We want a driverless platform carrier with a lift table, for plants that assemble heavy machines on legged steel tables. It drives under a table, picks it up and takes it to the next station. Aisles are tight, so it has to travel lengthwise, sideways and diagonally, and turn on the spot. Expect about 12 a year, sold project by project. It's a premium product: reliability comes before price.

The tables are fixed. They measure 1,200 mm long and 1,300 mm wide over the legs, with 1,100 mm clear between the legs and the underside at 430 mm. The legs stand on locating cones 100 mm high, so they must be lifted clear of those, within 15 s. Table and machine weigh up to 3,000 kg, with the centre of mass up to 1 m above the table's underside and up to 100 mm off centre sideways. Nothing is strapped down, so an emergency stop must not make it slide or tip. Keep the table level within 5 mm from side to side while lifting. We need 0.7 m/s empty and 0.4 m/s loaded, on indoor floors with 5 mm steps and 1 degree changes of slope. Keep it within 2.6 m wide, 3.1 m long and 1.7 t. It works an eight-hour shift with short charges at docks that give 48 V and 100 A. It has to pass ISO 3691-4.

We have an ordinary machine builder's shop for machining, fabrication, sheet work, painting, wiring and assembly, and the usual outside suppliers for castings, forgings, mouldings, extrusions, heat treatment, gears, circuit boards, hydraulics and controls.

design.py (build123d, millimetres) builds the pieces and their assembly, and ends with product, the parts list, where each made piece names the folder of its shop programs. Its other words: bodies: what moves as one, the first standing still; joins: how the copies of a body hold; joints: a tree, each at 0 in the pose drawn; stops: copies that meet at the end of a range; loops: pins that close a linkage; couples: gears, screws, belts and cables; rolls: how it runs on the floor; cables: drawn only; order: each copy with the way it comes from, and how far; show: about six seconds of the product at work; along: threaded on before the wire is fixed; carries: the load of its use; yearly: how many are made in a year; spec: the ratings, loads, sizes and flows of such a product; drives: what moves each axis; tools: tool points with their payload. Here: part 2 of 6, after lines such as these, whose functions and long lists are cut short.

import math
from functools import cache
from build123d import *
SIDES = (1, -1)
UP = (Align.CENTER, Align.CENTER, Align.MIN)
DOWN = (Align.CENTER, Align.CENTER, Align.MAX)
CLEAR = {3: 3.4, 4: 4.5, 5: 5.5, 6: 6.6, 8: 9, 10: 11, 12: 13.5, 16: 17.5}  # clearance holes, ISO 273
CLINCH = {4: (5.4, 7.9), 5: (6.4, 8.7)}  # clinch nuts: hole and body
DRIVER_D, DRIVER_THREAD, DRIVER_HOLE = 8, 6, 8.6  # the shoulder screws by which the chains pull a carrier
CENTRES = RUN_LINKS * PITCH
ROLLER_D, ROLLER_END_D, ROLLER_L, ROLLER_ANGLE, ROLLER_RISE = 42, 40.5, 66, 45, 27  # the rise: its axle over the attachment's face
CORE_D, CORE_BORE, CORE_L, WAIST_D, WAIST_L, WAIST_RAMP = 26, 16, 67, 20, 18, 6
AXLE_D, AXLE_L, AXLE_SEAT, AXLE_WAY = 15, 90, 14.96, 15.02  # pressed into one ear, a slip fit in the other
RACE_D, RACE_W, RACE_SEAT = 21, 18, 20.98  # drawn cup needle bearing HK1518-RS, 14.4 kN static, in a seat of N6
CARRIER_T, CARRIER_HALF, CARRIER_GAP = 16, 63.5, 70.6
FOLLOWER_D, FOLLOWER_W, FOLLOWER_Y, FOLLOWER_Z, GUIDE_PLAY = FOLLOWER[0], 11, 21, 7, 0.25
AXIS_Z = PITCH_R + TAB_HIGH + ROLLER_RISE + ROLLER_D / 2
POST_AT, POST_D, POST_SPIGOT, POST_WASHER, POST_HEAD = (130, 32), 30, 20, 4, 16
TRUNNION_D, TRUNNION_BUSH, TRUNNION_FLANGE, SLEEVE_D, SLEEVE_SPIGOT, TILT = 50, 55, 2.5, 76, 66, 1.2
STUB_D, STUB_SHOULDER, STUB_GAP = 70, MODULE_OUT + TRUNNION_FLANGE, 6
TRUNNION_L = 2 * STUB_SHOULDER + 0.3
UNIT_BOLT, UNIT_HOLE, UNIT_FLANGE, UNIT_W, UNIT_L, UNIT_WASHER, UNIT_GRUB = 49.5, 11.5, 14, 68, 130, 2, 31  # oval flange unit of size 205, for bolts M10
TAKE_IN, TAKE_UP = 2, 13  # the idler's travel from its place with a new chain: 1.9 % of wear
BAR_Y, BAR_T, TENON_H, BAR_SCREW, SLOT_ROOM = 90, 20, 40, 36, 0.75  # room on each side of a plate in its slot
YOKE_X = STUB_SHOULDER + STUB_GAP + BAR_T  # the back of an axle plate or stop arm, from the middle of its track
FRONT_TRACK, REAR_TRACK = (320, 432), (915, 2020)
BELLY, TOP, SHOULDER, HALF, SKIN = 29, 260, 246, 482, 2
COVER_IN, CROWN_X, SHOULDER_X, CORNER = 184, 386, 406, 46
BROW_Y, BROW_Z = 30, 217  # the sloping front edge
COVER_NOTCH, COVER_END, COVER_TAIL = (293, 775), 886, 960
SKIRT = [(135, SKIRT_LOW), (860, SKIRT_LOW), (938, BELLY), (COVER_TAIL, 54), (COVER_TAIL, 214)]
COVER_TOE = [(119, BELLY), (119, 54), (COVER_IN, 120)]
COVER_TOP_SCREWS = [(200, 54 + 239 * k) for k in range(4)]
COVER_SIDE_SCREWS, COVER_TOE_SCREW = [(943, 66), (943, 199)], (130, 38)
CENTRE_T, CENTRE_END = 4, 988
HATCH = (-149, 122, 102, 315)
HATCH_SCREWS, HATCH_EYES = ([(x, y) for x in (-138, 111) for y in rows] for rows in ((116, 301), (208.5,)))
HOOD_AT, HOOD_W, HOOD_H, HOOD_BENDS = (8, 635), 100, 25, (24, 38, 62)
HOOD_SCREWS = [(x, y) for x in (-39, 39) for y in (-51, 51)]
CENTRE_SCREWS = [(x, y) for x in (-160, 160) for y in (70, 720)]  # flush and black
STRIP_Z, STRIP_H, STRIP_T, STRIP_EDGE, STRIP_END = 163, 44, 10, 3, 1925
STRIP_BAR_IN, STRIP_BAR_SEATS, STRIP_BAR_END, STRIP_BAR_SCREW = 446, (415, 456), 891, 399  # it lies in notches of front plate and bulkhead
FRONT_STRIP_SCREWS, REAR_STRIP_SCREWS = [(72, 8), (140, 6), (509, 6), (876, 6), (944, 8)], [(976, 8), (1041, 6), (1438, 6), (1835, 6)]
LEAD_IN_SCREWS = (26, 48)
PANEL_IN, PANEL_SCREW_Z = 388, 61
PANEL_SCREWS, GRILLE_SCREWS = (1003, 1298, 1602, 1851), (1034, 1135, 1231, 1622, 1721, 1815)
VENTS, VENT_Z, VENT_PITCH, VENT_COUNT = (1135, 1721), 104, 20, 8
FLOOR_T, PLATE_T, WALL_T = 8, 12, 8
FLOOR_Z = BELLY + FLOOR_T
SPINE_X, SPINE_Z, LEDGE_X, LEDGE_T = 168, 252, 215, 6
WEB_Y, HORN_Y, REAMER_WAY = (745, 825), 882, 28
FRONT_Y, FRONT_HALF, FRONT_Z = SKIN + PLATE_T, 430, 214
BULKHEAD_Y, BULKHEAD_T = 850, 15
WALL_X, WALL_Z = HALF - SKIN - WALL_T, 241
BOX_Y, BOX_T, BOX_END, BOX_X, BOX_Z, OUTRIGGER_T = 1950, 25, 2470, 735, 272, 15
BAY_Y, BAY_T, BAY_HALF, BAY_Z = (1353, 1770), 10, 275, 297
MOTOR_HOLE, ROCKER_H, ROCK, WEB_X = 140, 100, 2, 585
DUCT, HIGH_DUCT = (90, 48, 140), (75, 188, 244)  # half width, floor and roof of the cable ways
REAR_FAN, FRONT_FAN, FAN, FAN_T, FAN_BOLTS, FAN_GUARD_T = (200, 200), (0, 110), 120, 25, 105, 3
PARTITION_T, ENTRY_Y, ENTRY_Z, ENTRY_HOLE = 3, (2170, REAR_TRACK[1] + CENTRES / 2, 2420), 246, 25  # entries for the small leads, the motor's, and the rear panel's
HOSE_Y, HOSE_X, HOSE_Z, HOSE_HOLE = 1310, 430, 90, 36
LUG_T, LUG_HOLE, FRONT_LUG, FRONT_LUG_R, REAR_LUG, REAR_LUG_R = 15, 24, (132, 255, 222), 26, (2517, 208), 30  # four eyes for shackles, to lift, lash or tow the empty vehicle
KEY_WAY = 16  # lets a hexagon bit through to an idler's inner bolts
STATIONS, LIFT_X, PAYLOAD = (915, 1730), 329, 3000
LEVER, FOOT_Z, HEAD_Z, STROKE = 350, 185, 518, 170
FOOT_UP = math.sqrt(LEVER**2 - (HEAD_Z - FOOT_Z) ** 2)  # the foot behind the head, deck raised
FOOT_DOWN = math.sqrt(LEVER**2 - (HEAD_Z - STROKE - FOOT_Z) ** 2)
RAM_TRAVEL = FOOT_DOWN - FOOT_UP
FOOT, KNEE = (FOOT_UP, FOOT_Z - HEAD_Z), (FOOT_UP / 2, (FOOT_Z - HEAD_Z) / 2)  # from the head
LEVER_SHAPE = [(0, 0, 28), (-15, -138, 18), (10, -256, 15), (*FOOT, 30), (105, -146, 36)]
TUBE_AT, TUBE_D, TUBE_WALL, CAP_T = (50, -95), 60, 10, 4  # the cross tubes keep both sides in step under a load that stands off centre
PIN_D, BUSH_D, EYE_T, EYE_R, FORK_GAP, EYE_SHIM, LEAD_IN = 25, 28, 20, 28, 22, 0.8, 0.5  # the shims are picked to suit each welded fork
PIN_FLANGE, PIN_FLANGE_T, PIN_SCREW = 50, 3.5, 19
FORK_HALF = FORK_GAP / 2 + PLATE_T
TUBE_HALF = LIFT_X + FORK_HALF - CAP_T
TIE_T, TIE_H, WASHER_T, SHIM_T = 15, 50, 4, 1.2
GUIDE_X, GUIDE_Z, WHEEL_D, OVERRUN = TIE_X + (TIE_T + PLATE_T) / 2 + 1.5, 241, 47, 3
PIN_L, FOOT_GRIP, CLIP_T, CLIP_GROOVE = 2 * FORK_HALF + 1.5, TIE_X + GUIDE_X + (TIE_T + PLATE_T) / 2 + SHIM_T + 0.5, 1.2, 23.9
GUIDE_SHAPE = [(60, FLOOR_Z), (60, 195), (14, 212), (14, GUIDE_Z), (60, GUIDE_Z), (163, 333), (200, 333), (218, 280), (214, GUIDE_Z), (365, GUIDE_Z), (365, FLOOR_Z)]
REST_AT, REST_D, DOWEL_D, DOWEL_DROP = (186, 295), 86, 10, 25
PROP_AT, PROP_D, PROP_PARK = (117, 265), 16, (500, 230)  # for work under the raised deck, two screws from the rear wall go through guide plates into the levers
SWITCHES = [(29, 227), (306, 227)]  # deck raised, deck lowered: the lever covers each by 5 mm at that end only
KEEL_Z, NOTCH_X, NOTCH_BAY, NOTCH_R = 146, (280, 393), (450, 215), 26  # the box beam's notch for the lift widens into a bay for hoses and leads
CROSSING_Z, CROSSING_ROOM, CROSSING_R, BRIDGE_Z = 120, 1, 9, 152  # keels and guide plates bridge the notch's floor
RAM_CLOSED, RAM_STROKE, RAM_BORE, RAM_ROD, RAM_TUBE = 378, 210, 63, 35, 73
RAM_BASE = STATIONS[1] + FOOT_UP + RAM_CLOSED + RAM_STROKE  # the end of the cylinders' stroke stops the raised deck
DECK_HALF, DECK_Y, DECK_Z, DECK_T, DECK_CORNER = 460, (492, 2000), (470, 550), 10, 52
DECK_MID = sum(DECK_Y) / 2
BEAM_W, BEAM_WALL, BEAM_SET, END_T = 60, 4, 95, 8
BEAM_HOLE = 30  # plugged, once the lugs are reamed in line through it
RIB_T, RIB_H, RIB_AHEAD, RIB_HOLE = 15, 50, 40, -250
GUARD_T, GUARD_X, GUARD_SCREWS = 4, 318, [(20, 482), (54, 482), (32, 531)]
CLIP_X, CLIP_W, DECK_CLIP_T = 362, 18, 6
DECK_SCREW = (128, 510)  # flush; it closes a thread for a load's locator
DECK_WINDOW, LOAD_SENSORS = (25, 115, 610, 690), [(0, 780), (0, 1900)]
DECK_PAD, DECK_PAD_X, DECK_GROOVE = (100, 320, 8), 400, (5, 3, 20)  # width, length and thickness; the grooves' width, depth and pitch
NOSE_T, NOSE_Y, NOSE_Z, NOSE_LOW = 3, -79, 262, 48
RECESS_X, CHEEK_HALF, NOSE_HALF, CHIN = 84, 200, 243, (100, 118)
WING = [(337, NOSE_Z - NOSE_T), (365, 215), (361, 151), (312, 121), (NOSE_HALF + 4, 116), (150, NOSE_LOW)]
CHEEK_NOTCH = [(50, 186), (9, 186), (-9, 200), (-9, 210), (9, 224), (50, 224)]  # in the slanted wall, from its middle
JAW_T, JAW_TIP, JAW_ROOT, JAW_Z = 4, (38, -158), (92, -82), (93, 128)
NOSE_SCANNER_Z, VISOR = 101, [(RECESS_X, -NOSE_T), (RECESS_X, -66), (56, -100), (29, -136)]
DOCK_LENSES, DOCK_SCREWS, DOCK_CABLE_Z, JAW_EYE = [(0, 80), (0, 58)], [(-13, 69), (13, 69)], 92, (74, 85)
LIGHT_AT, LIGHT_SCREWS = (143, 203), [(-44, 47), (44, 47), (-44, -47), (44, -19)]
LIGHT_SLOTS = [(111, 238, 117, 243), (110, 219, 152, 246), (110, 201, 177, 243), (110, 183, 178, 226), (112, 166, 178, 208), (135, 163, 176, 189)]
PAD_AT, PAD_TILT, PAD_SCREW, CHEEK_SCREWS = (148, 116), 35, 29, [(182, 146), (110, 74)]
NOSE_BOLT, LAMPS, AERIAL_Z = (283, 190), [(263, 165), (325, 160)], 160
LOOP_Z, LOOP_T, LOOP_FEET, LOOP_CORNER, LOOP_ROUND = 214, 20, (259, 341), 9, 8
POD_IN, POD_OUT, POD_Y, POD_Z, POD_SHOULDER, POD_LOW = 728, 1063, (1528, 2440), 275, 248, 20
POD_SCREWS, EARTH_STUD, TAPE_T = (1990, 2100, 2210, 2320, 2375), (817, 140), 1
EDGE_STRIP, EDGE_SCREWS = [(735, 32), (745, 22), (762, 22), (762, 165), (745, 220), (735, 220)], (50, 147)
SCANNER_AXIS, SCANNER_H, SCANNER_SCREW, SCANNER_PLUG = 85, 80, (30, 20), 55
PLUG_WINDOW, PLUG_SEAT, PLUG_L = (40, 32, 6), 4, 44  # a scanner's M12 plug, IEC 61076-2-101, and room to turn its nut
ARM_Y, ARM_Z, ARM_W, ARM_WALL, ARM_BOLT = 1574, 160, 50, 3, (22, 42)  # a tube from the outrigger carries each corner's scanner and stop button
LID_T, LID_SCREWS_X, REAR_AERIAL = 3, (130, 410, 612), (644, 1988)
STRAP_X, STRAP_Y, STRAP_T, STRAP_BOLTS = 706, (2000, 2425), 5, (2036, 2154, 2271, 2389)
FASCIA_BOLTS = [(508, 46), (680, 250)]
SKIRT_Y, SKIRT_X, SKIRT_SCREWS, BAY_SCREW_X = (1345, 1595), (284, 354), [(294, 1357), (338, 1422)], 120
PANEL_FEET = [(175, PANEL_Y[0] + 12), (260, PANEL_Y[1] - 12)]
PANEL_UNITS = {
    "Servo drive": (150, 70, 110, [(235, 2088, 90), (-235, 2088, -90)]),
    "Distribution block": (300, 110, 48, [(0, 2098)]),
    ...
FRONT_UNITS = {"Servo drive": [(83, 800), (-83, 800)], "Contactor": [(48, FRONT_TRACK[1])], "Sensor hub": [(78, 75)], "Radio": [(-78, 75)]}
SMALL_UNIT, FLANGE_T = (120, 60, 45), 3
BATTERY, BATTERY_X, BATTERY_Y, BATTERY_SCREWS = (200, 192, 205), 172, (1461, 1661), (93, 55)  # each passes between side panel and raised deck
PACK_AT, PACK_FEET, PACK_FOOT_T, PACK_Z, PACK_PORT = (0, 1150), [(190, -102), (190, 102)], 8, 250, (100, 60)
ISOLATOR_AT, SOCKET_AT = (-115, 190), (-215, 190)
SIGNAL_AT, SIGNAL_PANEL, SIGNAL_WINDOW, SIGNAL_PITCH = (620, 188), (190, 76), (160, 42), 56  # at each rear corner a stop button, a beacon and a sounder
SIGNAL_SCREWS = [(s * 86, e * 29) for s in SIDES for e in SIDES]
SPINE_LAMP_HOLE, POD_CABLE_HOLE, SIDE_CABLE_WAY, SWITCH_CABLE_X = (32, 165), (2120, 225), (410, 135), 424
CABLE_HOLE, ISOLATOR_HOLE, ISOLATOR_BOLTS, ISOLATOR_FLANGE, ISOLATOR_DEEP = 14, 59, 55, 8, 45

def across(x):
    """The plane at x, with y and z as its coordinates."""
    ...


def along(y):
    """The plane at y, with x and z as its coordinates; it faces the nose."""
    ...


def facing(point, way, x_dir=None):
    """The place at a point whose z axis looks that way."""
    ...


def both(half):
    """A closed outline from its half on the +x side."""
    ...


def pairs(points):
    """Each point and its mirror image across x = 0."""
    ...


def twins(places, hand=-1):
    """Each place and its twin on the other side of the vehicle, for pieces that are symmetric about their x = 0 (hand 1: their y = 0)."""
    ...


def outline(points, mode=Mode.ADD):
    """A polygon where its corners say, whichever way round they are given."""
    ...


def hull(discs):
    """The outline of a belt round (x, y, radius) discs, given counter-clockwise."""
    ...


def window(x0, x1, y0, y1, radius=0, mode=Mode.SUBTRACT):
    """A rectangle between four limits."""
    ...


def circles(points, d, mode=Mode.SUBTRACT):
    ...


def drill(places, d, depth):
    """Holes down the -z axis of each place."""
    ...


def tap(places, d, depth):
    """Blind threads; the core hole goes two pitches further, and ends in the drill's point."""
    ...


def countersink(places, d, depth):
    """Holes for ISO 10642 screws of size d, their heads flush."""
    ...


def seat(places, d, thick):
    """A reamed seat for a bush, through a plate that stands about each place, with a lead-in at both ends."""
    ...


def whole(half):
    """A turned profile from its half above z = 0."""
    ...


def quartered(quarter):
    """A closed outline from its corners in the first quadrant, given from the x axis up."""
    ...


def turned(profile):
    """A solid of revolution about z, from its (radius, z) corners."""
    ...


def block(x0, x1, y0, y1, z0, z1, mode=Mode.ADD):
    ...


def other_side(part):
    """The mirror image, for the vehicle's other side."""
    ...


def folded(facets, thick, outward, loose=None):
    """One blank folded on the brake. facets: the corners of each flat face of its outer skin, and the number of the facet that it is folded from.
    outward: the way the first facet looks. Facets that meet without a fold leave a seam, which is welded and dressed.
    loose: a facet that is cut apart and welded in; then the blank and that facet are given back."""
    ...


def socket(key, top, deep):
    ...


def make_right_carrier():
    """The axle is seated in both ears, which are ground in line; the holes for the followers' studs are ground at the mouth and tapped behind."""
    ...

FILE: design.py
def make_left_carrier():
    return other_side(make_right_carrier())


def make_follower(ring, stud_d, long, _):
    """Its shoulder seats on z = 0. Stud and needle-borne ring are drawn as one"""
    r, stud, top = ring / 2, stud_d / 2 - 0.005, FOLLOWER_W + 0.6
    with BuildPart() as follower:
        add(turned([(0, -long), (stud - 0.7, -long), (stud, 0.7 - long), (stud, 0), (r - 3, 0), (r - 3, 0.6), (r, 0.6), (r, top), (0, top)]))
        add(socket(4, top, 4), mode=Mode.SUBTRACT)
    return follower.part


def make_carrier_screw():
    """Shoulder screw ISO 7379; its head's underside is z = 0, and its shoulder seats on the chain's attachment."""
    r, core, end = DRIVER_D / 2 - 0.01, DRIVER_THREAD / 2, -CARRIER_T - 11
    with BuildPart() as screw:
        add(turned([(0, end), (core, end), (core, -CARRIER_T), (r, -CARRIER_T), (r, 0), (6.5, 0), (6.5, 5.5), (0, 5.5)]))
        add(socket(4, 5.5, 3.3), mode=Mode.SUBTRACT)
    return screw.part


def core_half(end):
    """Radius and place of the corners of a roller core's outside, from one end to its waist."""
    return [(CORE_D / 2, end), (CORE_D / 2, WAIST_L / 2 + WAIST_RAMP), (WAIST_D / 2, WAIST_L / 2)]


def make_roller_core():
    """A bearing is pressed into each end; the waist keys the tread, and thickens it under the crown."""
    end, r = CORE_L / 2, RACE_SEAT / 2
    with BuildPart() as core:
        add(turned(whole([(CORE_BORE / 2, end - RACE_W), (r, end - RACE_W), (r, end - LEAD_IN), (r + LEAD_IN, end), *core_half(end)])))
    return core.part


def make_roller_tread():
    """At rated load it gives 8 %, and 21 % for the moment of a step."""
    end = ROLLER_L / 2
    with BuildPart() as tread:
        with BuildSketch(Plane.XZ):
            with BuildLine():
                Polyline(*whole([(ROLLER_END_D / 2, end), *core_half(end)]))
                ThreePointArc((ROLLER_END_D / 2, -end), (ROLLER_D / 2, 0), (ROLLER_END_D / 2, end))
            make_face()
        revolve(axis=Axis.Z)
    return tread.part


def make_race_outer():
    """The drawn cup with its needles; its sealed face is z = 0."""
    bore = AXLE_D / 2 + 0.01
    with BuildPart() as ring:
        add(turned([(bore, 0), (RACE_D / 2, 0), (RACE_D / 2, 0.8 - RACE_W), (RACE_D / 2 - 0.8, -RACE_W), (bore, -RACE_W)]))
    return ring.part


def make_roller_axle():
    """The needles run on it; it lies about z = 0."""
    r, end = AXLE_D / 2 - 0.005, AXLE_L / 2
    with BuildPart() as axle:
        add(turned(whole([(0, end), (r - 0.5, end), (r, end - 1)])))
    return axle.part


# ======== Frame weldment. Plates along the vehicle stand about x = 0; plates across it start at y = 0


def make_spine_plate():
    play = (SPINE_X + PLATE_T) * math.tan(math.radians(ROCK)) + 0.02  # the windows are the rocker's stops
    with BuildPart() as plate:
        with BuildSketch(across(0)):
            window(FRONT_Y, BULKHEAD_Y, BELLY, SPINE_Z, mode=Mode.ADD)
            with Locations((FRONT_TRACK[1], AXIS_Z)):
                circles(pairs([(CENTRES / 2, 0)]), MOTOR_HOLE)
                with Locations(*pairs([(BAR_Y, 0)])):
                    Rectangle(FORK_GAP, ROCKER_H + 2 * play, mode=Mode.SUBTRACT)
            circles([SPINE_LAMP_HOLE], 17)
        extrude(amount=PLATE_T / 2, both=True)
    return plate.part


def make_front_lug():
    """Welded inside a spine plate, under the hatch; it stands about y = 0."""
    x, _, z = FRONT_LUG
    with BuildPart() as lug:
        with BuildSketch(along(0)):
            circles([(x, z)], 2 * FRONT_LUG_R, Mode.ADD)
            window(x, SPINE_X, z - FRONT_LUG_R, z + FRONT_LUG_R, mode=Mode.ADD)
            circles([(x, z)], LUG_HOLE)
        extrude(amount=LUG_T / 2, both=True)
    return lug.part


def make_spine_top():
    """Its wide rear end passes the nose's bending load on to the keels."""
    keel = LIFT_X + FORK_HALF
    with BuildPart() as plate:
        with BuildSketch():
            outline(both([(COVER_IN - 4, FRONT_Y), (COVER_IN - 4, BROW_Y + 6), (LEDGE_X, BROW_Y + 6), (LEDGE_X, WEB_Y[0]), (keel, WEB_Y[1]), (keel, HORN_Y)]))
            window(-150, 150, 40, 108, 3)
            window(-160, 160, 132, 285, 10)
            window(-95, 95, 305, 562, 10)
            window(-162, 162, 745, 840, 3)
            for s in SIDES:
                window(s * 62, s * 148, 600, 728, 10)  # to an idler's bolts and a brake's lever
            circles([HOOD_AT], 40)
            circles([*pairs(COVER_TOP_SCREWS), *HATCH_SCREWS, *[(HOOD_AT[0] + x, HOOD_AT[1] + y) for x, y in HOOD_SCREWS]], 6)
            circles(CENTRE_SCREWS, 4)
        extrude(amount=LEDGE_T)
    return plate.part


def bar_notches(start, end, sides=(1,)):
    """Room for the strip bars' ends."""
    for s in sides:
        window(s * start, s * end, STRIP_Z - BAR_T / 2 - 0.5, STRIP_Z + BAR_T / 2 + 0.5)


def plug_window(at, mode=Mode.SUBTRACT):
    with Locations(at):
        RectangleRounded(*PLUG_WINDOW, mode=mode)


def pin_holes(points, way=(0, 1)):
    """Seats for pivot pins, each between the two threads for its flange."""
    circles(points, PIN_D)
    circles([(a + s * PIN_SCREW * way[0], b + s * PIN_SCREW * way[1]) for a, b in points for s in SIDES], 4)


def fan_screws(at):
    return [(at[0] + s * FAN_BOLTS / 2, at[1] + e * FAN_BOLTS / 2) for s in SIDES for e in SIDES]


def make_front_plate():
    with BuildPart() as plate:
        with BuildSketch(along(0)):
            outline(both([(FRONT_HALF, BELLY), (FRONT_HALF, FRONT_Z), (COVER_IN - 2, FRONT_Z), (COVER_IN - 2, SPINE_Z)]))
            window(-160, 160, 85, 243, 10)
            circles(pairs([NOSE_BOLT]), 8)
            circles(pairs([COVER_TOE_SCREW]), 6)
            circles(pairs(LAMPS), 14)
            circles(pairs([(x, LOOP_Z) for x in LOOP_FEET]), 20)
            bar_notches(STRIP_BAR_SEATS[0], FRONT_HALF, SIDES)
        extrude(amount=-PLATE_T)
        countersink([facing((s * STRIP_BAR_SCREW, 0, STRIP_Z), (0, -1, 0)) for s in SIDES], 8, PLATE_T)
    return plate.part


def make_pivot_plate():
    with BuildPart() as plate:
        with BuildSketch(along(0)):
            window(-SPINE_X, SPINE_X, AXIS_Z - 60, AXIS_Z + 60, mode=Mode.ADD)
            pin_holes([(0, AXIS_Z)], (1, 0))
        extrude(amount=-PLATE_T)
    return plate.part


def make_bulkhead():
    with BuildPart() as plate:
        with BuildSketch(along(0)):
            outline(both([(WALL_X, BELLY), (WALL_X, WALL_Z), (CROWN_X + 12, WALL_Z), (CROWN_X, SPINE_Z)]))
            window(-HIGH_DUCT[0], HIGH_DUCT[0], HIGH_DUCT[1], HIGH_DUCT[2] - 4, 10)
            circles([FRONT_FAN], FAN - 6)
            circles(fan_screws(FRONT_FAN), 4)
            bar_notches(STRIP_BAR_SEATS[1], WALL_X, SIDES)
        extrude(amount=-BULKHEAD_T)
        tap([facing((s * STRIP_BAR_SEATS[1], BULKHEAD_T / 2, STRIP_Z), (s, 0, 0)) for s in SIDES], 6, 13)
    return plate.part


def standing(spots, z):
    """Places on a floor, from x, y and, if it is turned, an angle."""
    return [Pos(x, y, z) * Rot(0, 0, sum(turn)) for x, y, *turn in spots]


def unit_screws(length, spots):
    return [tuple(round(v, 3) for v in (at * Pos(s * (length / 2 - 6), 0)).position)[:2] for at in standing(spots, 0) for s in SIDES]


FRONT_UNIT_SCREWS = [p for name, spots in FRONT_UNITS.items() for p in unit_screws(PANEL_UNITS.get(name, SMALL_UNIT)[0], spots)]
PANEL_UNIT_SCREWS = [p for length, _, _, spots in PANEL_UNITS.values() for p in unit_screws(length, spots)]
BATTERY_FEET = pairs([(BATTERY_X + s * BATTERY_SCREWS[0], y + e * BATTERY_SCREWS[1]) for y in BATTERY_Y for s in SIDES for e in SIDES])
PACK_BOLTS = [(PACK_AT[0] + x, PACK_AT[1] + y) for x, y in pairs(PACK_FEET)]


def make_front_floor():
    with BuildPart() as plate:
        with BuildSketch():
            window(-SPINE_X, SPINE_X, FRONT_Y, BULKHEAD_Y, mode=Mode.ADD)
            circles(FRONT_UNIT_SCREWS, 5)
            circles([(-60, FRONT_TRACK[1])], 14)  # drain
        extrude(amount=FLOOR_T)
    return plate.part


def make_middle_floor():
    with BuildPart() as plate:
        with BuildSketch():
            window(-WALL_X, WALL_X, BULKHEAD_Y + BULKHEAD_T, BOX_Y, mode=Mode.ADD)
            circles(BATTERY_FEET, 6)
            circles(PACK_BOLTS, 8)
            circles(pairs([(x, 1300) for x in (LIFT_X, 430)]), 14)  # drains
        extrude(amount=FLOOR_T)
    return plate.part


def make_rear_floor():
    with BuildPart() as plate:
        with BuildSketch():
            window(-BOX_X, BOX_X, BOX_Y + BOX_T, BOX_END, mode=Mode.ADD)
            circles(pairs(PANEL_FEET), 6)
            circles(pairs([(x, 2400) for x in (LIFT_X, 600)]), 14)  # drains
        extrude(amount=FLOOR_T)
    return plate.part


def bridge(y):
    """The cut by which a plate bridges the box beam; it bears on the beam's front, at y. Its corners are relieved, and stay free of weld."""
    top = CROSSING_Z + CROSSING_ROOM
    window(y, y + BOX_T + 2 * SLOT_ROOM, 0, top - CROSSING_R)
    with Locations((y + BOX_T / 2, top - CROSSING_R)):
        SlotCenterToCenter(BOX_T, 2 * CROSSING_R, mode=Mode.SUBTRACT)


def make_keel():
    """Closes the lift's forces between the links' pivots and the cylinder's base."""
    front, rear, r = *STATIONS, EYE_R + 2
    with BuildPart() as plate:
        with BuildSketch(across(0)):
            window(BULKHEAD_Y + BULKHEAD_T, BOX_END, FLOOR_Z, KEEL_Z, mode=Mode.ADD)
            for y in (front, rear):
                add(hull([(y, FOOT_Z, r), (y - 30, KEEL_Z - 20, 18), (y + 30, KEEL_Z - 20, 18)]))
            outline([(BULKHEAD_Y + BULKHEAD_T, KEEL_Z), (front, KEEL_Z), (front + 0.7 * r, FOOT_Z + 0.7 * r), (HORN_Y, SPINE_Z), (BULKHEAD_Y + BULKHEAD_T, SPINE_Z)])
            outline([(RAM_BASE - r, KEEL_Z), (RAM_BASE - r, FOOT_Z + r - 14), (RAM_BASE - r + 14, FOOT_Z + r), (BOX_END, FOOT_Z + r), (BOX_END, KEEL_Z)])
            outline([(BOX_Y + BOX_T / 2 + y, z) for y, z in both([(110, KEEL_Z), (60, BRIDGE_Z)])])
            bridge(BOX_Y)
            pin_holes([(y, FOOT_Z) for y in (front, rear, RAM_BASE)])
            circles([(HOSE_Y, HOSE_Z)], HOSE_HOLE)
        extrude(amount=PLATE_T / 2, both=True)
    return plate.part


def make_guide_plate():
    """The slot guides a lever's foot; the post carries a rest pad. y = 0 is the station."""
    with BuildPart() as plate:
        with BuildSketch(across(0)):
            outline(GUIDE_SHAPE)
            with Locations(((FOOT_UP + FOOT_DOWN) / 2, FOOT_Z)):
                SlotCenterToCenter(RAM_TRAVEL + 2 * OVERRUN, WHEEL_D + 0.4, mode=Mode.SUBTRACT)
            bridge(BOX_Y - STATIONS[1])
            circles([REST_AT], CLEAR[8])
            circles([(REST_AT[0], REST_AT[1] - DOWEL_DROP)], DOWEL_D)
            circles([PROP_AT], PROP_D)
            circles(SWITCHES, 12)
        extrude(amount=PLATE_T / 2, both=True)
    return plate.part


def make_side_wall():
    with BuildPart() as plate:
        with BuildSketch(across(0)):
            window(BULKHEAD_Y, BOX_Y, BELLY, WALL_Z, mode=Mode.ADD)
            bar_notches(BULKHEAD_Y, STRIP_BAR_END + 1)
            circles([(y, FOOT_Z) for y in STATIONS], REAMER_WAY)
            for y in VENTS:
                window(y - 95, y + 95, 74, 136, 8)
            circles([*COVER_SIDE_SCREWS, *[(y, PANEL_SCREW_Z) for y in PANEL_SCREWS]], 6)
            circles([(y, PANEL_SCREW_Z) for y in GRILLE_SCREWS], 4)
            for y, d in FRONT_STRIP_SCREWS + REAR_STRIP_SCREWS:
                if y > STRIP_BAR_END:
                    circles([(y, STRIP_Z)], d)
        extrude(amount=WALL_T / 2, both=True)
    return plate.part


def make_bay_wall():
    keel = LIFT_X - FORK_HALF
    with BuildPart() as plate:
        with BuildSketch(along(0)):
            outline(both([(keel, FLOOR_Z), (keel, KEEL_Z), (BAY_HALF, KEEL_Z + 10), (BAY_HALF - 5, BAY_Z)]))
            window(-DUCT[0], DUCT[0], *DUCT[1:], 10)
        extrude(amount=BAY_T / 2, both=True)
        tap([Pos(s * BAY_SCREW_X, 0, BAY_Z) for s in SIDES], 5, 10)
    return plate.part


def make_box_beam():
    """The cross box's front wall: it carries the body on the rear tracks, unbroken under two round notches whose edges are dressed and bear no weld.
    The floors are welded to it from both sides, before the keels go in. Each keel has one fillet to its front, on the face away from its twin; then each guide plate has one, on its outer face."""
    with BuildPart() as plate:
        with BuildSketch(along(0)):
            window(-BOX_X, BOX_X, BELLY, BOX_Z, mode=Mode.ADD)
            window(-DUCT[0], DUCT[0], DUCT[1] + 4, DUCT[2], 12)
            for s in SIDES:
                window(s * NOTCH_X[0], s * NOTCH_BAY[0], CROSSING_Z, NOTCH_BAY[1], NOTCH_R)
                window(s * NOTCH_X[0], s * NOTCH_X[1], NOTCH_BAY[1] - NOTCH_R, BOX_Z)
            circles(pairs(FASCIA_BOLTS), 8)
        extrude(amount=-BOX_T)
        tap([Pos(s * x, BOX_T / 2, BOX_Z) for s in SIDES for x in LID_SCREWS_X], 6, 12)
    return plate.part


ISOLATOR_SCREWS = pairs([(ISOLATOR_BOLTS / 2, s * ISOLATOR_BOLTS / 2) for s in SIDES])


def make_rear_wall():
    with BuildPart() as plate:
        with BuildSketch(along(0)):
            window(-BOX_X, BOX_X, BELLY, BOX_Z, mode=Mode.ADD)
            with Locations(ISOLATOR_AT, SOCKET_AT):
                Circle(ISOLATOR_HOLE / 2, mode=Mode.SUBTRACT)
                circles(ISOLATOR_SCREWS, 5)
            for x, long in pairs([(10, 112), (30, 96), (50, 58)]):
                with Locations((REAR_FAN[0] + x, REAR_FAN[1])):
                    SlotOverall(long, 11, rotation=90, mode=Mode.SUBTRACT)
            circles(fan_screws(REAR_FAN), 4)
            circles(pairs([PROP_PARK]), PROP_D)
            circles(CORNER_SCREWS, CLEAR[5])
            plug_window(CORNER_CABLES[0])
            for x, z in pairs([SIGNAL_AT]):
                with Locations((x, z)):
                    RectangleRounded(*SIGNAL_WINDOW, 6, mode=Mode.SUBTRACT)
                    circles(SIGNAL_SCREWS, 4)
        extrude(amount=-PLATE_T)
        tap([Pos(s * x, PLATE_T / 2, BOX_Z) for s in SIDES for x in LID_SCREWS_X], 6, 12)
    return plate.part


ARM_BOLTS = [(ARM_Y + s * ARM_BOLT[0], ARM_Z + e * ARM_BOLT[1]) for s in SIDES for e in SIDES]


def make_outrigger():
    """Its rear end is an eye for a shackle."""
    front, rear, top, (lug_y, lug_z) = POD_Y[0] + SKIN, BOX_END + PLATE_T, POD_Z - SKIN, REAR_LUG
    with BuildPart() as plate:
        with BuildSketch(across(0)):
            outline([(front, BELLY), (rear, BELLY), (rear, top), (front + 30, top), (front, top - 36)])
            window(rear, lug_y, lug_z - REAR_LUG_R, lug_z + REAR_LUG_R, mode=Mode.ADD)
            circles([REAR_LUG], 2 * REAR_LUG_R, Mode.ADD)
            circles([REAR_LUG], LUG_HOLE)
            circles([(REAR_TRACK[1] + CENTRES / 2, AXIS_Z)], MOTOR_HOLE)
            circles([(REAR_TRACK[1], AXIS_Z)], STUB_D + 0.3)
            with Locations(*[(REAR_TRACK[1] - (CENTRES + TAKE_UP - TAKE_IN) / 2 + s * UNIT_BOLT, AXIS_Z) for s in SIDES]):
                SlotCenterToCenter(TAKE_UP + TAKE_IN, KEY_WAY, mode=Mode.SUBTRACT)
            circles([POD_CABLE_HOLE], 30)
            circles([(RAM_BASE, FOOT_Z)], REAMER_WAY)
            circles(ARM_BOLTS, CLEAR[8])
        extrude(amount=OUTRIGGER_T / 2, both=True)
        tap([Pos(0, y, top) for y in POD_SCREWS], 4, 10)
        tap([facing((0, front, z), (0, -1, 0)) for z in EDGE_SCREWS], 6, 12)
    return plate.part


def make_partition():
    """Shuts the electrics off from a cylinder, its hoses and a motor's hole; it stands about x = 0."""
    with BuildPart() as plate:
        with BuildSketch(across(0)):
            window(BOX_Y + BOX_T, BOX_END, FLOOR_Z, BOX_Z, mode=Mode.ADD)
            circles([(y, ENTRY_Z) for y in ENTRY_Y], ENTRY_HOLE)
        extrude(amount=PARTITION_T / 2, both=True)
    return plate.part


def make_axle_web():
    """Holds a rear stub axle's inner end; it stands about x = 0."""
    front, y = BOX_Y + BOX_T, REAR_TRACK[1]
    with BuildPart() as plate:
        with BuildSketch(across(0)):
            outline([(front, FLOOR_Z), (y + 90, FLOOR_Z), (y + 60, AXIS_Z + 50), (front, AXIS_Z + 110)])
            circles([(y, AXIS_Z)], STUB_D + 0.3)
        extrude(amount=OUTRIGGER_T / 2, both=True)
    return plate.part


STUB_LENGTHS, STUB_THREAD = {"Front stub axle": STUB_GAP + BAR_T + 10, "Rear stub axle": REAR_TRACK[0] - STUB_SHOULDER - WEB_X + 18.5}, 24
TRUNNION = [(TRUNNION_D / 2 - 1.53, TRUNNION_L), (TRUNNION_D / 2 - 0.03, TRUNNION_L - 1.5), (TRUNNION_D / 2 - 0.03, 1), (TRUNNION_D / 2 + 0.97, 0)]


def stub_axle(long):
    """A module pitches on its journal, which stands on the shoulder at z = 0."""
    with BuildPart() as axle:
        add(turned([(0, TRUNNION_L), *TRUNNION, (STUB_D / 2, 0), (STUB_D / 2, -long), (0, -long)]))
        tap([Pos(0, 0, TRUNNION_L)], 12, STUB_THREAD)
    return axle.part


def make_front_stub_axle():
    return stub_axle(STUB_LENGTHS["Front stub axle"])


def make_rear_stub_axle():
    return stub_axle(STUB_LENGTHS["Rear stub axle"])


def tongued_plate(corner):
    """Welded round a stub axle; its two tongues lie between the heads of a module's post screws, and end its pitch. Its back is z = 0."""
    (y, z), tilt = POST_AT, math.radians(TILT)
    tongue = z * math.cos(tilt) - y * math.sin(tilt) - POST_HEAD / 2 - 0.02
    with BuildPart() as plate:
        with BuildSketch():
            outline(quartered([(y + 10, tongue), (y - 12, tongue), corner]))
            Circle(STUB_D / 2 + 0.15, mode=Mode.SUBTRACT)
        extrude(amount=BAR_T)
    return plate.part


def make_stop_arm():
    return tongued_plate((30, 55))


YOKE_SCREWS = [(s * BAR_Y, e * BAR_SCREW, BAR_T) for s in SIDES for e in SIDES]


def make_axle_plate():
    """Joins the rocker bars' ends; their tenons stand on the floors of its slots."""
    with BuildPart() as plate:
        add(tongued_plate((POST_AT[0] - 12, 58)))
        with BuildSketch():
            for y in (BAR_Y, -BAR_Y):
                window(y - BAR_T / 2 - SLOT_ROOM, y + BAR_T / 2 + SLOT_ROOM, -TENON_H / 2, TENON_H / 2 + 1, mode=Mode.ADD)
        extrude(amount=BAR_T, mode=Mode.SUBTRACT)
        countersink([Pos(*p) for p in YOKE_SCREWS], 10, BAR_T)
    return plate.part


def make_lid_ledge():
    with BuildPart() as ledge:
        with BuildSketch():
            window(STRAP_X - 16, BOX_X, STRAP_Y[0] + 10, STRAP_Y[1] - 10, mode=Mode.ADD)
            circles([(STRAP_X, y) for y in STRAP_BOLTS], 8)
        extrude(amount=WALL_T / 2, both=True)
    return ledge.part

def make_rocker_bar():
    shoulder = FRONT_TRACK[0] - YOKE_X
    end = shoulder + BAR_T - 2
    with BuildPart() as bar:
        with BuildSketch(along(0)):
            outline(quartered([(end, TENON_H / 2 - 2), (end - 3, TENON_H / 2), (shoulder, TENON_H / 2), (shoulder, ROCKER_H / 2)]))
        extrude(amount=BAR_T / 2, both=True)
        seat([Location(along(0))], BUSH_D, BAR_T)
        tap([facing((s * shoulder, 0, e * BAR_SCREW), (s, 0, 0)) for s in SIDES for e in SIDES], 10, 24)
    return bar.part


# ======== Lift


def make_lever():
    """The head's pin is the origin; the knee lies midway to the foot, so that the head moves plumb."""
    with BuildPart() as plate:
        with BuildSketch(across(0)):
            add(hull(LEVER_SHAPE))
            pin_holes([(0, 0), KNEE])
            circles([FOOT], PIN_D)
            circles([(PROP_AT[0], PROP_AT[1] - HEAD_Z)], CLEAR[PROP_D])
            circles([TUBE_AT], TUBE_D + 0.4)
        extrude(amount=PLATE_T / 2, both=True)
    return plate.part


def make_lever_tube():
    with BuildPart() as tube:
        with BuildSketch(across(0)):
            Circle(TUBE_D / 2)
            Circle(TUBE_D / 2 - TUBE_WALL, mode=Mode.SUBTRACT)
        extrude(amount=TUBE_HALF, both=True)
    return tube.part


def make_tube_cap():
    """Welded in and dressed flush with the outer lever."""
    with BuildPart() as cap:
        Cylinder(TUBE_D / 2, CAP_T, align=UP)
    return cap.part


def eye_bar(centres, high, thick):
    with BuildPart() as bar:
        with BuildSketch(across(0)):
            with Locations((centres / 2, 0)):
                SlotCenterToCenter(centres, high)
        extrude(amount=thick / 2, both=True)
        seat([Location(across(0)) * Pos(y, 0) for y in (0, centres)], BUSH_D, thick)
    return bar.part


def make_lift_link():
    return eye_bar(LEVER / 2, 2 * EYE_R, EYE_T)


def make_tie_bar():
    return eye_bar(STATIONS[1] - STATIONS[0], TIE_H, TIE_T)


def pin_profile(grip):
    """The head bears on z = 0; the groove is for a circlip DIN 471."""
    r, groove, end = PIN_D / 2 - 0.02, CLIP_GROOVE / 2, -grip - 3.5
    return [(0, end), (r - 0.5, end), (r, end + 0.5), (r, -grip - 1.3), (groove, -grip - 1.3), (groove, -grip), (r, -grip), (r, 0), (16, 0), (16, 2.5), (15.5, 3), (0, 3)]


def make_pivot_pin():
    """Its flange is screwed to one cheek, so that the pin neither turns nor walks, whatever the fork's width; it seats on z = 0."""
    r = PIN_D / 2 - 0.02
    with BuildPart() as pin:
        add(turned([(0, -PIN_L), (r - 1, -PIN_L), (r, 1 - PIN_L), (r, 0), (PIN_FLANGE / 2, 0), (PIN_FLANGE / 2, PIN_FLANGE_T), (0, PIN_FLANGE_T)]))
        countersink([Pos(s * PIN_SCREW, 0, PIN_FLANGE_T) for s in SIDES], 4, PIN_FLANGE_T)
    return pin.part


def make_foot_pin():
    with BuildPart() as pin:
        add(turned(pin_profile(FOOT_GRIP)))
    return pin.part


def make_guide_roller():
    """The chamfer at z = 0 leads its bush in."""
    bore, r = BUSH_D / 2, WHEEL_D / 2
    with BuildPart() as roller:
        add(turned([(bore, 0.5), (bore + 0.5, 0), (r - 0.5, 0), (r, 0.5), (r, PLATE_T - 0.5), (r - 0.5, PLATE_T), (bore, PLATE_T)]))
    return roller.part


def make_circlip():
    with BuildPart() as clip:
        with BuildSketch():
            Circle(CLIP_GROOVE / 2 + 3)
            window(CLIP_GROOVE / 2 - 2, CLIP_GROOVE / 2 + 3.6, -6, 6, mode=Mode.ADD)
            Circle(CLIP_GROOVE / 2, mode=Mode.SUBTRACT)
            circles([(CLIP_GROOVE / 2 + 1.7, s * 4) for s in SIDES], 2)  # for the pliers
            window(0, 20, -2, 2)
        extrude(amount=CLIP_T)
    return clip.part


def make_rest_pad():
    """A spring pin, toward +x, carries it; the screw only draws it to its post."""
    with BuildPart() as pad:
        with BuildSketch():
            Circle(REST_D / 2)
            Circle(4, mode=Mode.SUBTRACT)
            circles([(DOWEL_DROP, 0)], DOWEL_D)
        extrude(amount=PLATE_T)
    return pad.part


def make_dowel():
    """Slotted spring pin ISO 8752, as it sits in its drilled holes."""
    r, long = DOWEL_D / 2, 2 * PLATE_T
    with BuildPart() as dowel:
        add(turned([(r - 2, 0), (r - 0.5, 0), (r, 2), (r, long - 2), (r - 0.5, long), (r - 2, long)]))
        block(0, r, -0.5, 0.5, 0, long, Mode.SUBTRACT)
    return dowel.part


def ram_eye(z, way):
    """An eye with a spherical plain bearing GE25; its pin lies along x."""
    with BuildPart() as eye:
        with BuildSketch(across(0)):
            with Locations((0, z)):
                Circle(EYE_R - 1)
            window(-17, 17, z, z + way * 46, mode=Mode.ADD)
            circles([(0, z)], PIN_D)
        extrude(amount=EYE_T / 2, both=True)
    return eye.part


def make_ram_barrel():
    """The base pin is the origin, and the rod comes out along z."""
    r, gland = RAM_TUBE / 2, 90 + RAM_STROKE
    with BuildPart() as barrel:
        add(turned([(0, 45), (r - 2, 45), (r, 47), (r, RAM_CLOSED - 48), (r - 2, RAM_CLOSED - 46), (RAM_ROD / 2 + 0.05, RAM_CLOSED - 46), (RAM_ROD / 2 + 0.05, gland), (RAM_BORE / 2, gland), (RAM_BORE / 2, 60), (0, 60)]))
        add(ram_eye(0, 1))
        block(-18, 18, r - 4, r + 22, 55, 125)  # load-holding seat valve, ports G 1/4, and a coupling for a hand pump
        block(-6, 6, r - 2, r + 10, 125, gland)
    return barrel.part


def make_ram_rod():
    with BuildPart() as rod:
        add(turned([(0, 60), (RAM_BORE / 2 - 0.05, 60), (RAM_BORE / 2 - 0.05, 90), (RAM_ROD / 2, 90), (RAM_ROD / 2, RAM_CLOSED - 44), (0, RAM_CLOSED - 44)]))
        add(ram_eye(RAM_CLOSED, -1))
    return rod.part


# ======== Deck. Its end pieces are drawn for the front end, from the middle of the deck

DECK_END = DECK_Y[0] - DECK_MID
DECK_CHAMFER = Plane((DECK_HALF - DECK_CORNER, DECK_END, 0), x_dir=(1, 1, 0), z_dir=(1, -1, 0))
CLIP_SCREWS = [(CLIP_X + 14, DECK_END + END_T / 2), tuple(DECK_CHAMFER.from_local_coords((36, 0, -END_T / 2)))[:2]]


def make_deck_plate():
    x, y = DECK_HALF - DECK_CORNER, DECK_END
    corner = [(CLIP_X - 2, y + 4), (CLIP_X - 2, y + CLIP_W), (x - 8, y + CLIP_W), (DECK_HALF - 14, y + DECK_CORNER + 12), (DECK_HALF - 8, y + DECK_CORNER + 12)]
    with BuildPart() as plate:
        with BuildSketch():
            outline(both([*corner, *[(x, -y) for x, y in corner[::-1]]]))
            with Locations((0, -DECK_MID)):
                window(*DECK_WINDOW, 6)
                circles(LOAD_SENSORS, 18)
        extrude(amount=DECK_T)
        with Locations(*[(x, y - DECK_MID, DECK_T) for x, y in pairs([DECK_SCREW])]):
            CounterSinkHole(2, 4.48, DECK_T, 90)
    return plate.part


def make_deck_pad():
    """Grips the loose table; oil drains through the grooves to both sides."""
    (wide, long, high), (groove, deep, pitch) = DECK_PAD, DECK_GROOVE
    with BuildPart() as pad:
        with BuildSketch():
            RectangleRounded(wide, long, 8)
        extrude(amount=high)
        with Locations((0, 0, high)):
            with GridLocations(0, pitch, 1, long // pitch - 1):
                Box(wide + 2, groove, deep, align=DOWN, mode=Mode.SUBTRACT)
    return pad.part


def make_deck_beam():
    high = DECK_Z[1] - DECK_Z[0]
    with BuildPart() as tube:
        with BuildSketch(along(0)):
            RectangleRounded(BEAM_W, high, 2 * BEAM_WALL)
            RectangleRounded(BEAM_W - 2 * BEAM_WALL, high - 2 * BEAM_WALL, BEAM_WALL, mode=Mode.SUBTRACT)
        extrude(amount=-DECK_END - BEAM_SET, both=True)
        drill([facing((BEAM_W / 2, y - DECK_MID, HEAD_Z - sum(DECK_Z) / 2), (1, 0, 0)) for y in STATIONS], BEAM_HOLE, BEAM_W)
    return tube.part


def make_beam_plug():
    """Its head seats on z = 0, and its bead catches behind the beam's wall."""
    r = BEAM_HOLE / 2
    with BuildPart() as plug:
        add(turned([(0, 1), (r + 2, 1), (r + 2, 0), (r, 0), (r, -BEAM_WALL), (r + 0.5, -BEAM_WALL), (r - 0.5, -BEAM_WALL - 3), (r - 1.2, -BEAM_WALL - 3), (r - 1.2, 0), (0, 0)]))
    return plug.part


def band(plan, z0, z1):
    """Upright facets along a line in plan, each folded from its neighbour nearer the first."""
    return [([(*a, z0), (*b, z0), (*b, z1), (*a, z1)], k - 1) for k, (a, b) in enumerate(zip(plan, plan[1:]))]


def make_deck_end():
    half = [(DECK_HALF, DECK_END + BEAM_SET), (DECK_HALF, DECK_END + DECK_CORNER), (DECK_HALF - DECK_CORNER, DECK_END)]
    with BuildPart() as beam:
        add(folded(band(both(half), *DECK_Z), END_T, (1, 0, 0)))
        drill(twins([Location(DECK_CHAMFER) * Pos(u, z, 0) for u, z in GUARD_SCREWS]), 6, END_T)
        tap([Pos(x, y, DECK_Z[1]) for x, y in pairs(CLIP_SCREWS)], 4, 9)
    return beam.part


def make_deck_rib():
    with BuildPart() as rib:
        with BuildSketch(along(0)):
            window(BEAM_W - DECK_HALF, DECK_HALF - BEAM_W, -RIB_H, 0, mode=Mode.ADD)
            circles([(RIB_HOLE, -RIB_H / 2)], 17)  # sensor cable
        extrude(amount=-RIB_T)
    return rib.part


def make_deck_lug():
    top, r = DECK_Z[1] - HEAD_Z, EYE_R + 2
    with BuildPart() as lug:
        with BuildSketch(across(0)):
            outline([(-RIB_AHEAD, top), (-RIB_AHEAD, top - RIB_H), (-18, -r), (16, -r), (r, -16), (50, top)])
        extrude(amount=EYE_T / 2, both=True)
        seat([Location(across(0))], BUSH_D, EYE_T)
    return lug.part


def make_deck_foot():
    """Lands on a rest pad at the bottom of the stroke."""
    drop = DECK_Z[1] - STROKE - REST_AT[1] - REST_D / 2
    with BuildPart() as foot:
        with BuildSketch(across(0)):
            outline(both([(45, 0), (30, -drop)]))
        extrude(amount=PLATE_T / 2, both=True)
    return foot.part


def make_left_deck_guard():
    x, y = DECK_HALF - DECK_CORNER + GUARD_T * math.tan(math.pi / 8), DECK_END - GUARD_T
    low, high = DECK_Z[0], DECK_Z[1] - 10
    fold = [(x, y, low), (x, y, high)]
    with BuildPart() as guard:
        add(folded([([*fold, (x + 30, y + 30, high + 6), (x + 52, y + 52, low + 16), (x + 52, y + 52, low)], None), ([*fold, (GUARD_X, y, high - 4), (GUARD_X, y, low + 36)], 0)], GUARD_T, (1, -1, 0)))
        drill([Location(DECK_CHAMFER) * Pos(u, z, GUARD_T) for u, z in GUARD_SCREWS], CLEAR[6], GUARD_T)
    return guard.part


def make_right_deck_guard():
    return other_side(make_left_deck_guard())


def make_left_deck_clip():
    x, y = DECK_HALF - DECK_CORNER + 2, DECK_END - GUARD_T
    with BuildPart() as clip:
        with BuildSketch():
            outline([(CLIP_X, y), (x, y), (x + 36, y + 36), (x + 23, y + 49), (x - 8, y + CLIP_W), (CLIP_X, y + CLIP_W)])
        extrude(amount=DECK_CLIP_T)
        countersink([Pos(*p, DECK_CLIP_T) for p in CLIP_SCREWS], 4, DECK_CLIP_T)
    return clip.part


def make_right_deck_clip():
    return other_side(make_left_deck_clip())


# ======== Covers. Left is the vehicle's left, +x. Each edge between facets is a fold of one thickness's radius, or a seam

STRIP_SCREWS_ON_COVER = [((y, STRIP_Z), d) for y, d in FRONT_STRIP_SCREWS]
COVER_CHAMFER = Plane((HALF - CORNER, 0, STRIP_Z), x_dir=(1, 1, 0), z_dir=(1, -1, 0))


def make_left_front_cover():
    brow = BROW_Y * (SHOULDER - BROW_Z) / (TOP - BROW_Z)  # where the front slope meets the shoulder
    nose = HALF - CORNER
    a, b, c, d = (COVER_IN, BROW_Y, TOP), (CROWN_X, BROW_Y, TOP), (SHOULDER_X, brow, SHOULDER), (nose + brow, brow, SHOULDER)
    e, f, g, h = (HALF, CORNER, SHOULDER), (HALF, CORNER, BELLY), (nose, 0, BELLY), (nose, 0, BROW_Z)
    crown, step, edge = (CROWN_X, COVER_END, TOP), (SHOULDER_X, COVER_END, SHOULDER), (HALF, COVER_END, SHOULDER)
    with BuildPart() as cover:
        add(folded([
            ([a, b, crown, (COVER_NOTCH[0], COVER_END, TOP), (COVER_IN, COVER_NOTCH[1], TOP)], None),  # top
            ([b, c, step, crown], 0),  # slope
            ([c, d, e, edge, step], 1),  # shoulder
            ([e, f, *[(HALF, y, z) for y, z in SKIRT], edge], 2),  # side
            ([d, h, g, f, e], 3),  # corner
            ([a, b, c, d, h, (COVER_IN, 0, BROW_Z)], 0),  # brow
            ([(COVER_IN, 0, BROW_Z), h, g, *[(x, 0, z) for x, z in COVER_TOE]], 5),  # front
        ], SKIN, (0, 0, 1)))
        drill([Pos(x, y, TOP) for x, y in COVER_TOP_SCREWS], CLEAR[6], SKIN)
        for (y, z), size in [*STRIP_SCREWS_ON_COVER, *[(p, 6) for p in COVER_SIDE_SCREWS]]:
            drill([facing((HALF, y, z), (1, 0, 0))], CLEAR[size], SKIN)
        drill([Location(COVER_CHAMFER) * Pos(u, 0, 0) for u in LEAD_IN_SCREWS], CLEAR[8], SKIN)
        drill([Location(along(0)) * Pos(*COVER_TOE_SCREW)], CLEAR[6], SKIN)
        with BuildSketch(along(0)):  # open slots: the cover draws off sideways from behind the nose's bolt and the lamps' leads
            window(0, NOSE_BOLT[0] + 5, NOSE_BOLT[1] - 5, NOSE_BOLT[1] + 5, 4, Mode.ADD)
            window(0, LAMPS[1][0] + 5, LAMPS[1][1] - 5, LAMPS[0][1] + 5, 4, Mode.ADD)
        extrude(amount=-SKIN, mode=Mode.SUBTRACT)
    return cover.part


def make_right_front_cover():
    return other_side(make_left_front_cover())


def make_centre_plate():
    with BuildPart() as plate:
        with BuildSketch():
            outline(both([(COVER_IN - 2, BROW_Y), (COVER_IN - 2, COVER_NOTCH[1] + 1), (COVER_NOTCH[0] - 3, COVER_END), (COVER_NOTCH[0] - 3, CENTRE_END)]))
            window(HATCH[0] - 1, HATCH[1] + 1, HATCH[2] - 1, HATCH[3] + 1, 9)
            circles([HOOD_AT], 40)
            circles([(HOOD_AT[0] + x, HOOD_AT[1] + y) for x, y in HOOD_SCREWS], CLEAR[6])
        extrude(amount=CENTRE_T)
        countersink([Pos(*p, CENTRE_T) for p in CENTRE_SCREWS], 4, CENTRE_T)
    return plate.part


def make_hatch():
    with BuildPart() as plate:
        with BuildSketch():
            window(*HATCH, 8, Mode.ADD)
            circles(HATCH_SCREWS, CLEAR[6])
            circles(HATCH_EYES, 5)
        extrude(amount=CENTRE_T)
    return plate.part


def make_vent_hood():
    crown, foot, end = HOOD_BENDS
    section = both([(end, SKIN), (foot, SKIN), (crown, HOOD_H)])
    with BuildPart() as hood:
        add(folded([([(s * HOOD_W / 2, *p) for s, p in ((1, a), (1, b), (-1, b), (-1, a))], k - 1) for k, (a, b) in enumerate(zip(section, section[1:]))], SKIN, (0, 0, 1)))
        drill([Pos(x, y, SKIN) for x, y in HOOD_SCREWS], CLEAR[6], SKIN)
    return hood.part


def make_left_side_panel():
    front, rear = (HALF, COVER_TAIL + 2, SHOULDER), (HALF, BOX_Y - 3, SHOULDER)
    ledge = [(x, y, SHOULDER) for x, y in [(PANEL_IN, rear[1]), (PANEL_IN, COVER_END + 3), (HALF - 12, COVER_END + 3), (HALF - 12, front[1] - 8)]]
    with BuildPart() as panel:
        add(folded([([front, rear, (*rear[:2], BELLY), (*front[:2], BELLY)], None), ([front, rear, *ledge], 0)], SKIN, (1, 0, 0)))
        with BuildSketch(across(HALF)):
            with Locations(*[(y, VENT_Z) for y in VENTS]):
                with GridLocations(VENT_PITCH, 0, VENT_COUNT, 1):
                    SlotOverall(85, 6, rotation=45)
            circles([(y, PANEL_SCREW_Z) for y in PANEL_SCREWS], CLEAR[6], Mode.ADD)
            circles([(y, PANEL_SCREW_Z) for y in GRILLE_SCREWS], CLEAR[4], Mode.ADD)
            for y, d in REAR_STRIP_SCREWS:
                circles([(y, STRIP_Z)], CLEAR[d], Mode.ADD)
        extrude(amount=-SKIN, mode=Mode.SUBTRACT)
    return panel.part


def make_right_side_panel():
    return other_side(make_left_side_panel())


STRIP_SECTION = both([(STRIP_H / 2, 0), (STRIP_H / 2, STRIP_T - STRIP_EDGE), (STRIP_H / 2 - STRIP_EDGE, STRIP_T)])
STRIP_CUTS = {"front": (CORNER, COVER_TAIL - 1, -22.5, 0), "rear": (COVER_TAIL + 1, STRIP_END, 0, -45), "lead-in": (0, 65, 22.5, 22.5)}  # from, to and the slant of each end


def guide_strip(kind, screws):
    """It runs along x, with its back on z = 0."""
    start, end, first, last = STRIP_CUTS[kind]
    lean = lambda angle: STRIP_T * math.tan(math.radians(angle))
    with BuildPart() as strip:
        with BuildSketch(across(start - STRIP_T)):
            outline(STRIP_SECTION)
        extrude(amount=end - start + 2 * STRIP_T)
        with BuildSketch(Plane.XZ):
            outline([(start, 0), (end, 0), (end + lean(last), STRIP_T), (start + lean(first), STRIP_T)])
        extrude(amount=STRIP_H, both=True, mode=Mode.INTERSECT)
        for x, d in screws:
            countersink([Pos(x, 0, STRIP_T)], d, STRIP_T)
    return strip.part


def make_front_strip():
    return guide_strip("front", FRONT_STRIP_SCREWS)


def make_rear_strip():
    return guide_strip("rear", REAR_STRIP_SCREWS)


def make_lead_in():
    return guide_strip("lead-in", [(u, 8) for u in LEAD_IN_SCREWS])


STRIP_BAR_SCREWS = facing((STRIP_BAR_SCREW, SKIN, STRIP_Z), (0, -1, 0)), facing((HALF - SKIN, BULKHEAD_Y + BULKHEAD_T / 2, STRIP_Z), (1, 0, 0))


def make_strip_bar():
    """Lies flat behind the guide strip, and passes a knock on to the front plate and the bulkhead; it is drawn about z = 0."""
    x, y = HALF - SKIN, CORNER + SKIN * math.tan(math.pi / 8)
    (front, rear), foot, down = STRIP_BAR_SEATS, STRIP_BAR_SCREW - 14, Pos(0, 0, -STRIP_Z)
    with BuildPart() as bar:
        with BuildSketch() as plan:
            outline([
                (x, STRIP_BAR_END), (x, y), (x - y + SKIN, SKIN), (front, SKIN), (front, FRONT_Y), (foot, FRONT_Y), (foot, 38), (STRIP_BAR_IN - 16, 38), (STRIP_BAR_IN, 54),
                (STRIP_BAR_IN, BULKHEAD_Y - 1), (rear, BULKHEAD_Y - 1), (rear, STRIP_BAR_END),
            ])
            fillet([v for v in plan.vertices() if abs(v.X - v.Y - x + y) < 0.1], 3 * SKIN)
        extrude(amount=BAR_T / 2, both=True)
        for at, d in FRONT_STRIP_SCREWS:
            if at < STRIP_BAR_END:
                tap([facing((x, at, 0), (1, 0, 0))], d, 10)
        tap([down * Location(COVER_CHAMFER) * Pos(u, 0, -SKIN) for u in LEAD_IN_SCREWS], 8, 10)
        tap([down * STRIP_BAR_SCREWS[0] * Pos(0, 0, -PLATE_T)], 8, 15)
        countersink([down * STRIP_BAR_SCREWS[1]], 6, x - rear)
    return bar.part


# ======== Nose

NOSE_BACK = -NOSE_T - 1.6  # where the slanted walls end
NOSE_SIDE = facing(((CHEEK_HALF + NOSE_HALF) / 2, (NOSE_Y + NOSE_BACK) / 2, AERIAL_Z), (NOSE_BACK - NOSE_Y, CHEEK_HALF - NOSE_HALF, 0), (NOSE_HALF - CHEEK_HALF, NOSE_BACK - NOSE_Y, 0))
PAD_PLACE = Location(along(NOSE_Y)) * Pos(*PAD_AT) * Rot(0, 0, PAD_TILT)


def make_nose_back():
    with BuildPart() as plate:
        with BuildSketch(along(0)):
            outline(both(WING))
            circles(pairs([NOSE_BOLT, *LAMPS]), CLEAR[8])
            circles(pairs([(SCANNER_SCREW[0], NOSE_SCANNER_Z + SCANNER_SCREW[1])]), CLEAR[5])
            circles([(0, DOCK_CABLE_Z)], CABLE_HOLE)
            plug_window((0, NOSE_SCANNER_Z + SCANNER_PLUG))
            window(-55, 20, 205, 245, 6)
            for s in SIDES:
                window(s * 91, s * 196, 100, 246, 2)
        extrude(amount=NOSE_T)
        countersink([facing((x, 0, z), (0, 1, 0)) for x, z in pairs([(x, LOOP_Z) for x in LOOP_FEET])], 4, NOSE_T)
    return plate.part


def make_left_cheek():
    top, run = NOSE_Z - NOSE_T, NOSE_HALF - CHEEK_HALF
    a, b, c, d, e = [(x, NOSE_Y, z) for x, z in [(RECESS_X, top), (CHEEK_HALF, top), (CHEEK_HALF, CHIN[1]), (CHIN[0], NOSE_LOW), (RECESS_X, JAW_Z[0])]]
    behind = lambda p: (p[0] + run, NOSE_BACK, p[2])
    with BuildPart() as cheek:
        add(folded([([a, b, c, d, e], None), ([b, c, behind(c), behind(b)], 0), ([c, d, behind(d), behind(c)], 0), ([a, e, (RECESS_X, -NOSE_T, JAW_Z[0]), (RECESS_X, -NOSE_T, top)], 0)], NOSE_T, (0, -1, 0)))
        with BuildSketch(along(NOSE_Y)):
            for x0, z0, x1, z1 in LIGHT_SLOTS:
                SlotCenterPoint(((x0 + x1) / 2, (z0 + z1) / 2), (x1, z1), 8)
            with Locations(LIGHT_AT):
                circles(LIGHT_SCREWS, CLEAR[3], Mode.ADD)
            circles(CHEEK_SCREWS, 3, Mode.ADD)
        extrude(amount=-NOSE_T, mode=Mode.SUBTRACT)
        drill([PAD_PLACE * Pos(s * PAD_SCREW, 0) for s in SIDES], CLINCH[4][0], NOSE_T)
        drill([PAD_PLACE], 16, NOSE_T)
        drill([NOSE_SIDE], 12.5, NOSE_T)
        with BuildSketch(NOSE_SIDE):
            outline([(u, z - AERIAL_Z) for u, z in CHEEK_NOTCH])
        extrude(amount=-NOSE_T, mode=Mode.SUBTRACT)
    return cheek.part


def make_right_cheek():
    return other_side(make_left_cheek())
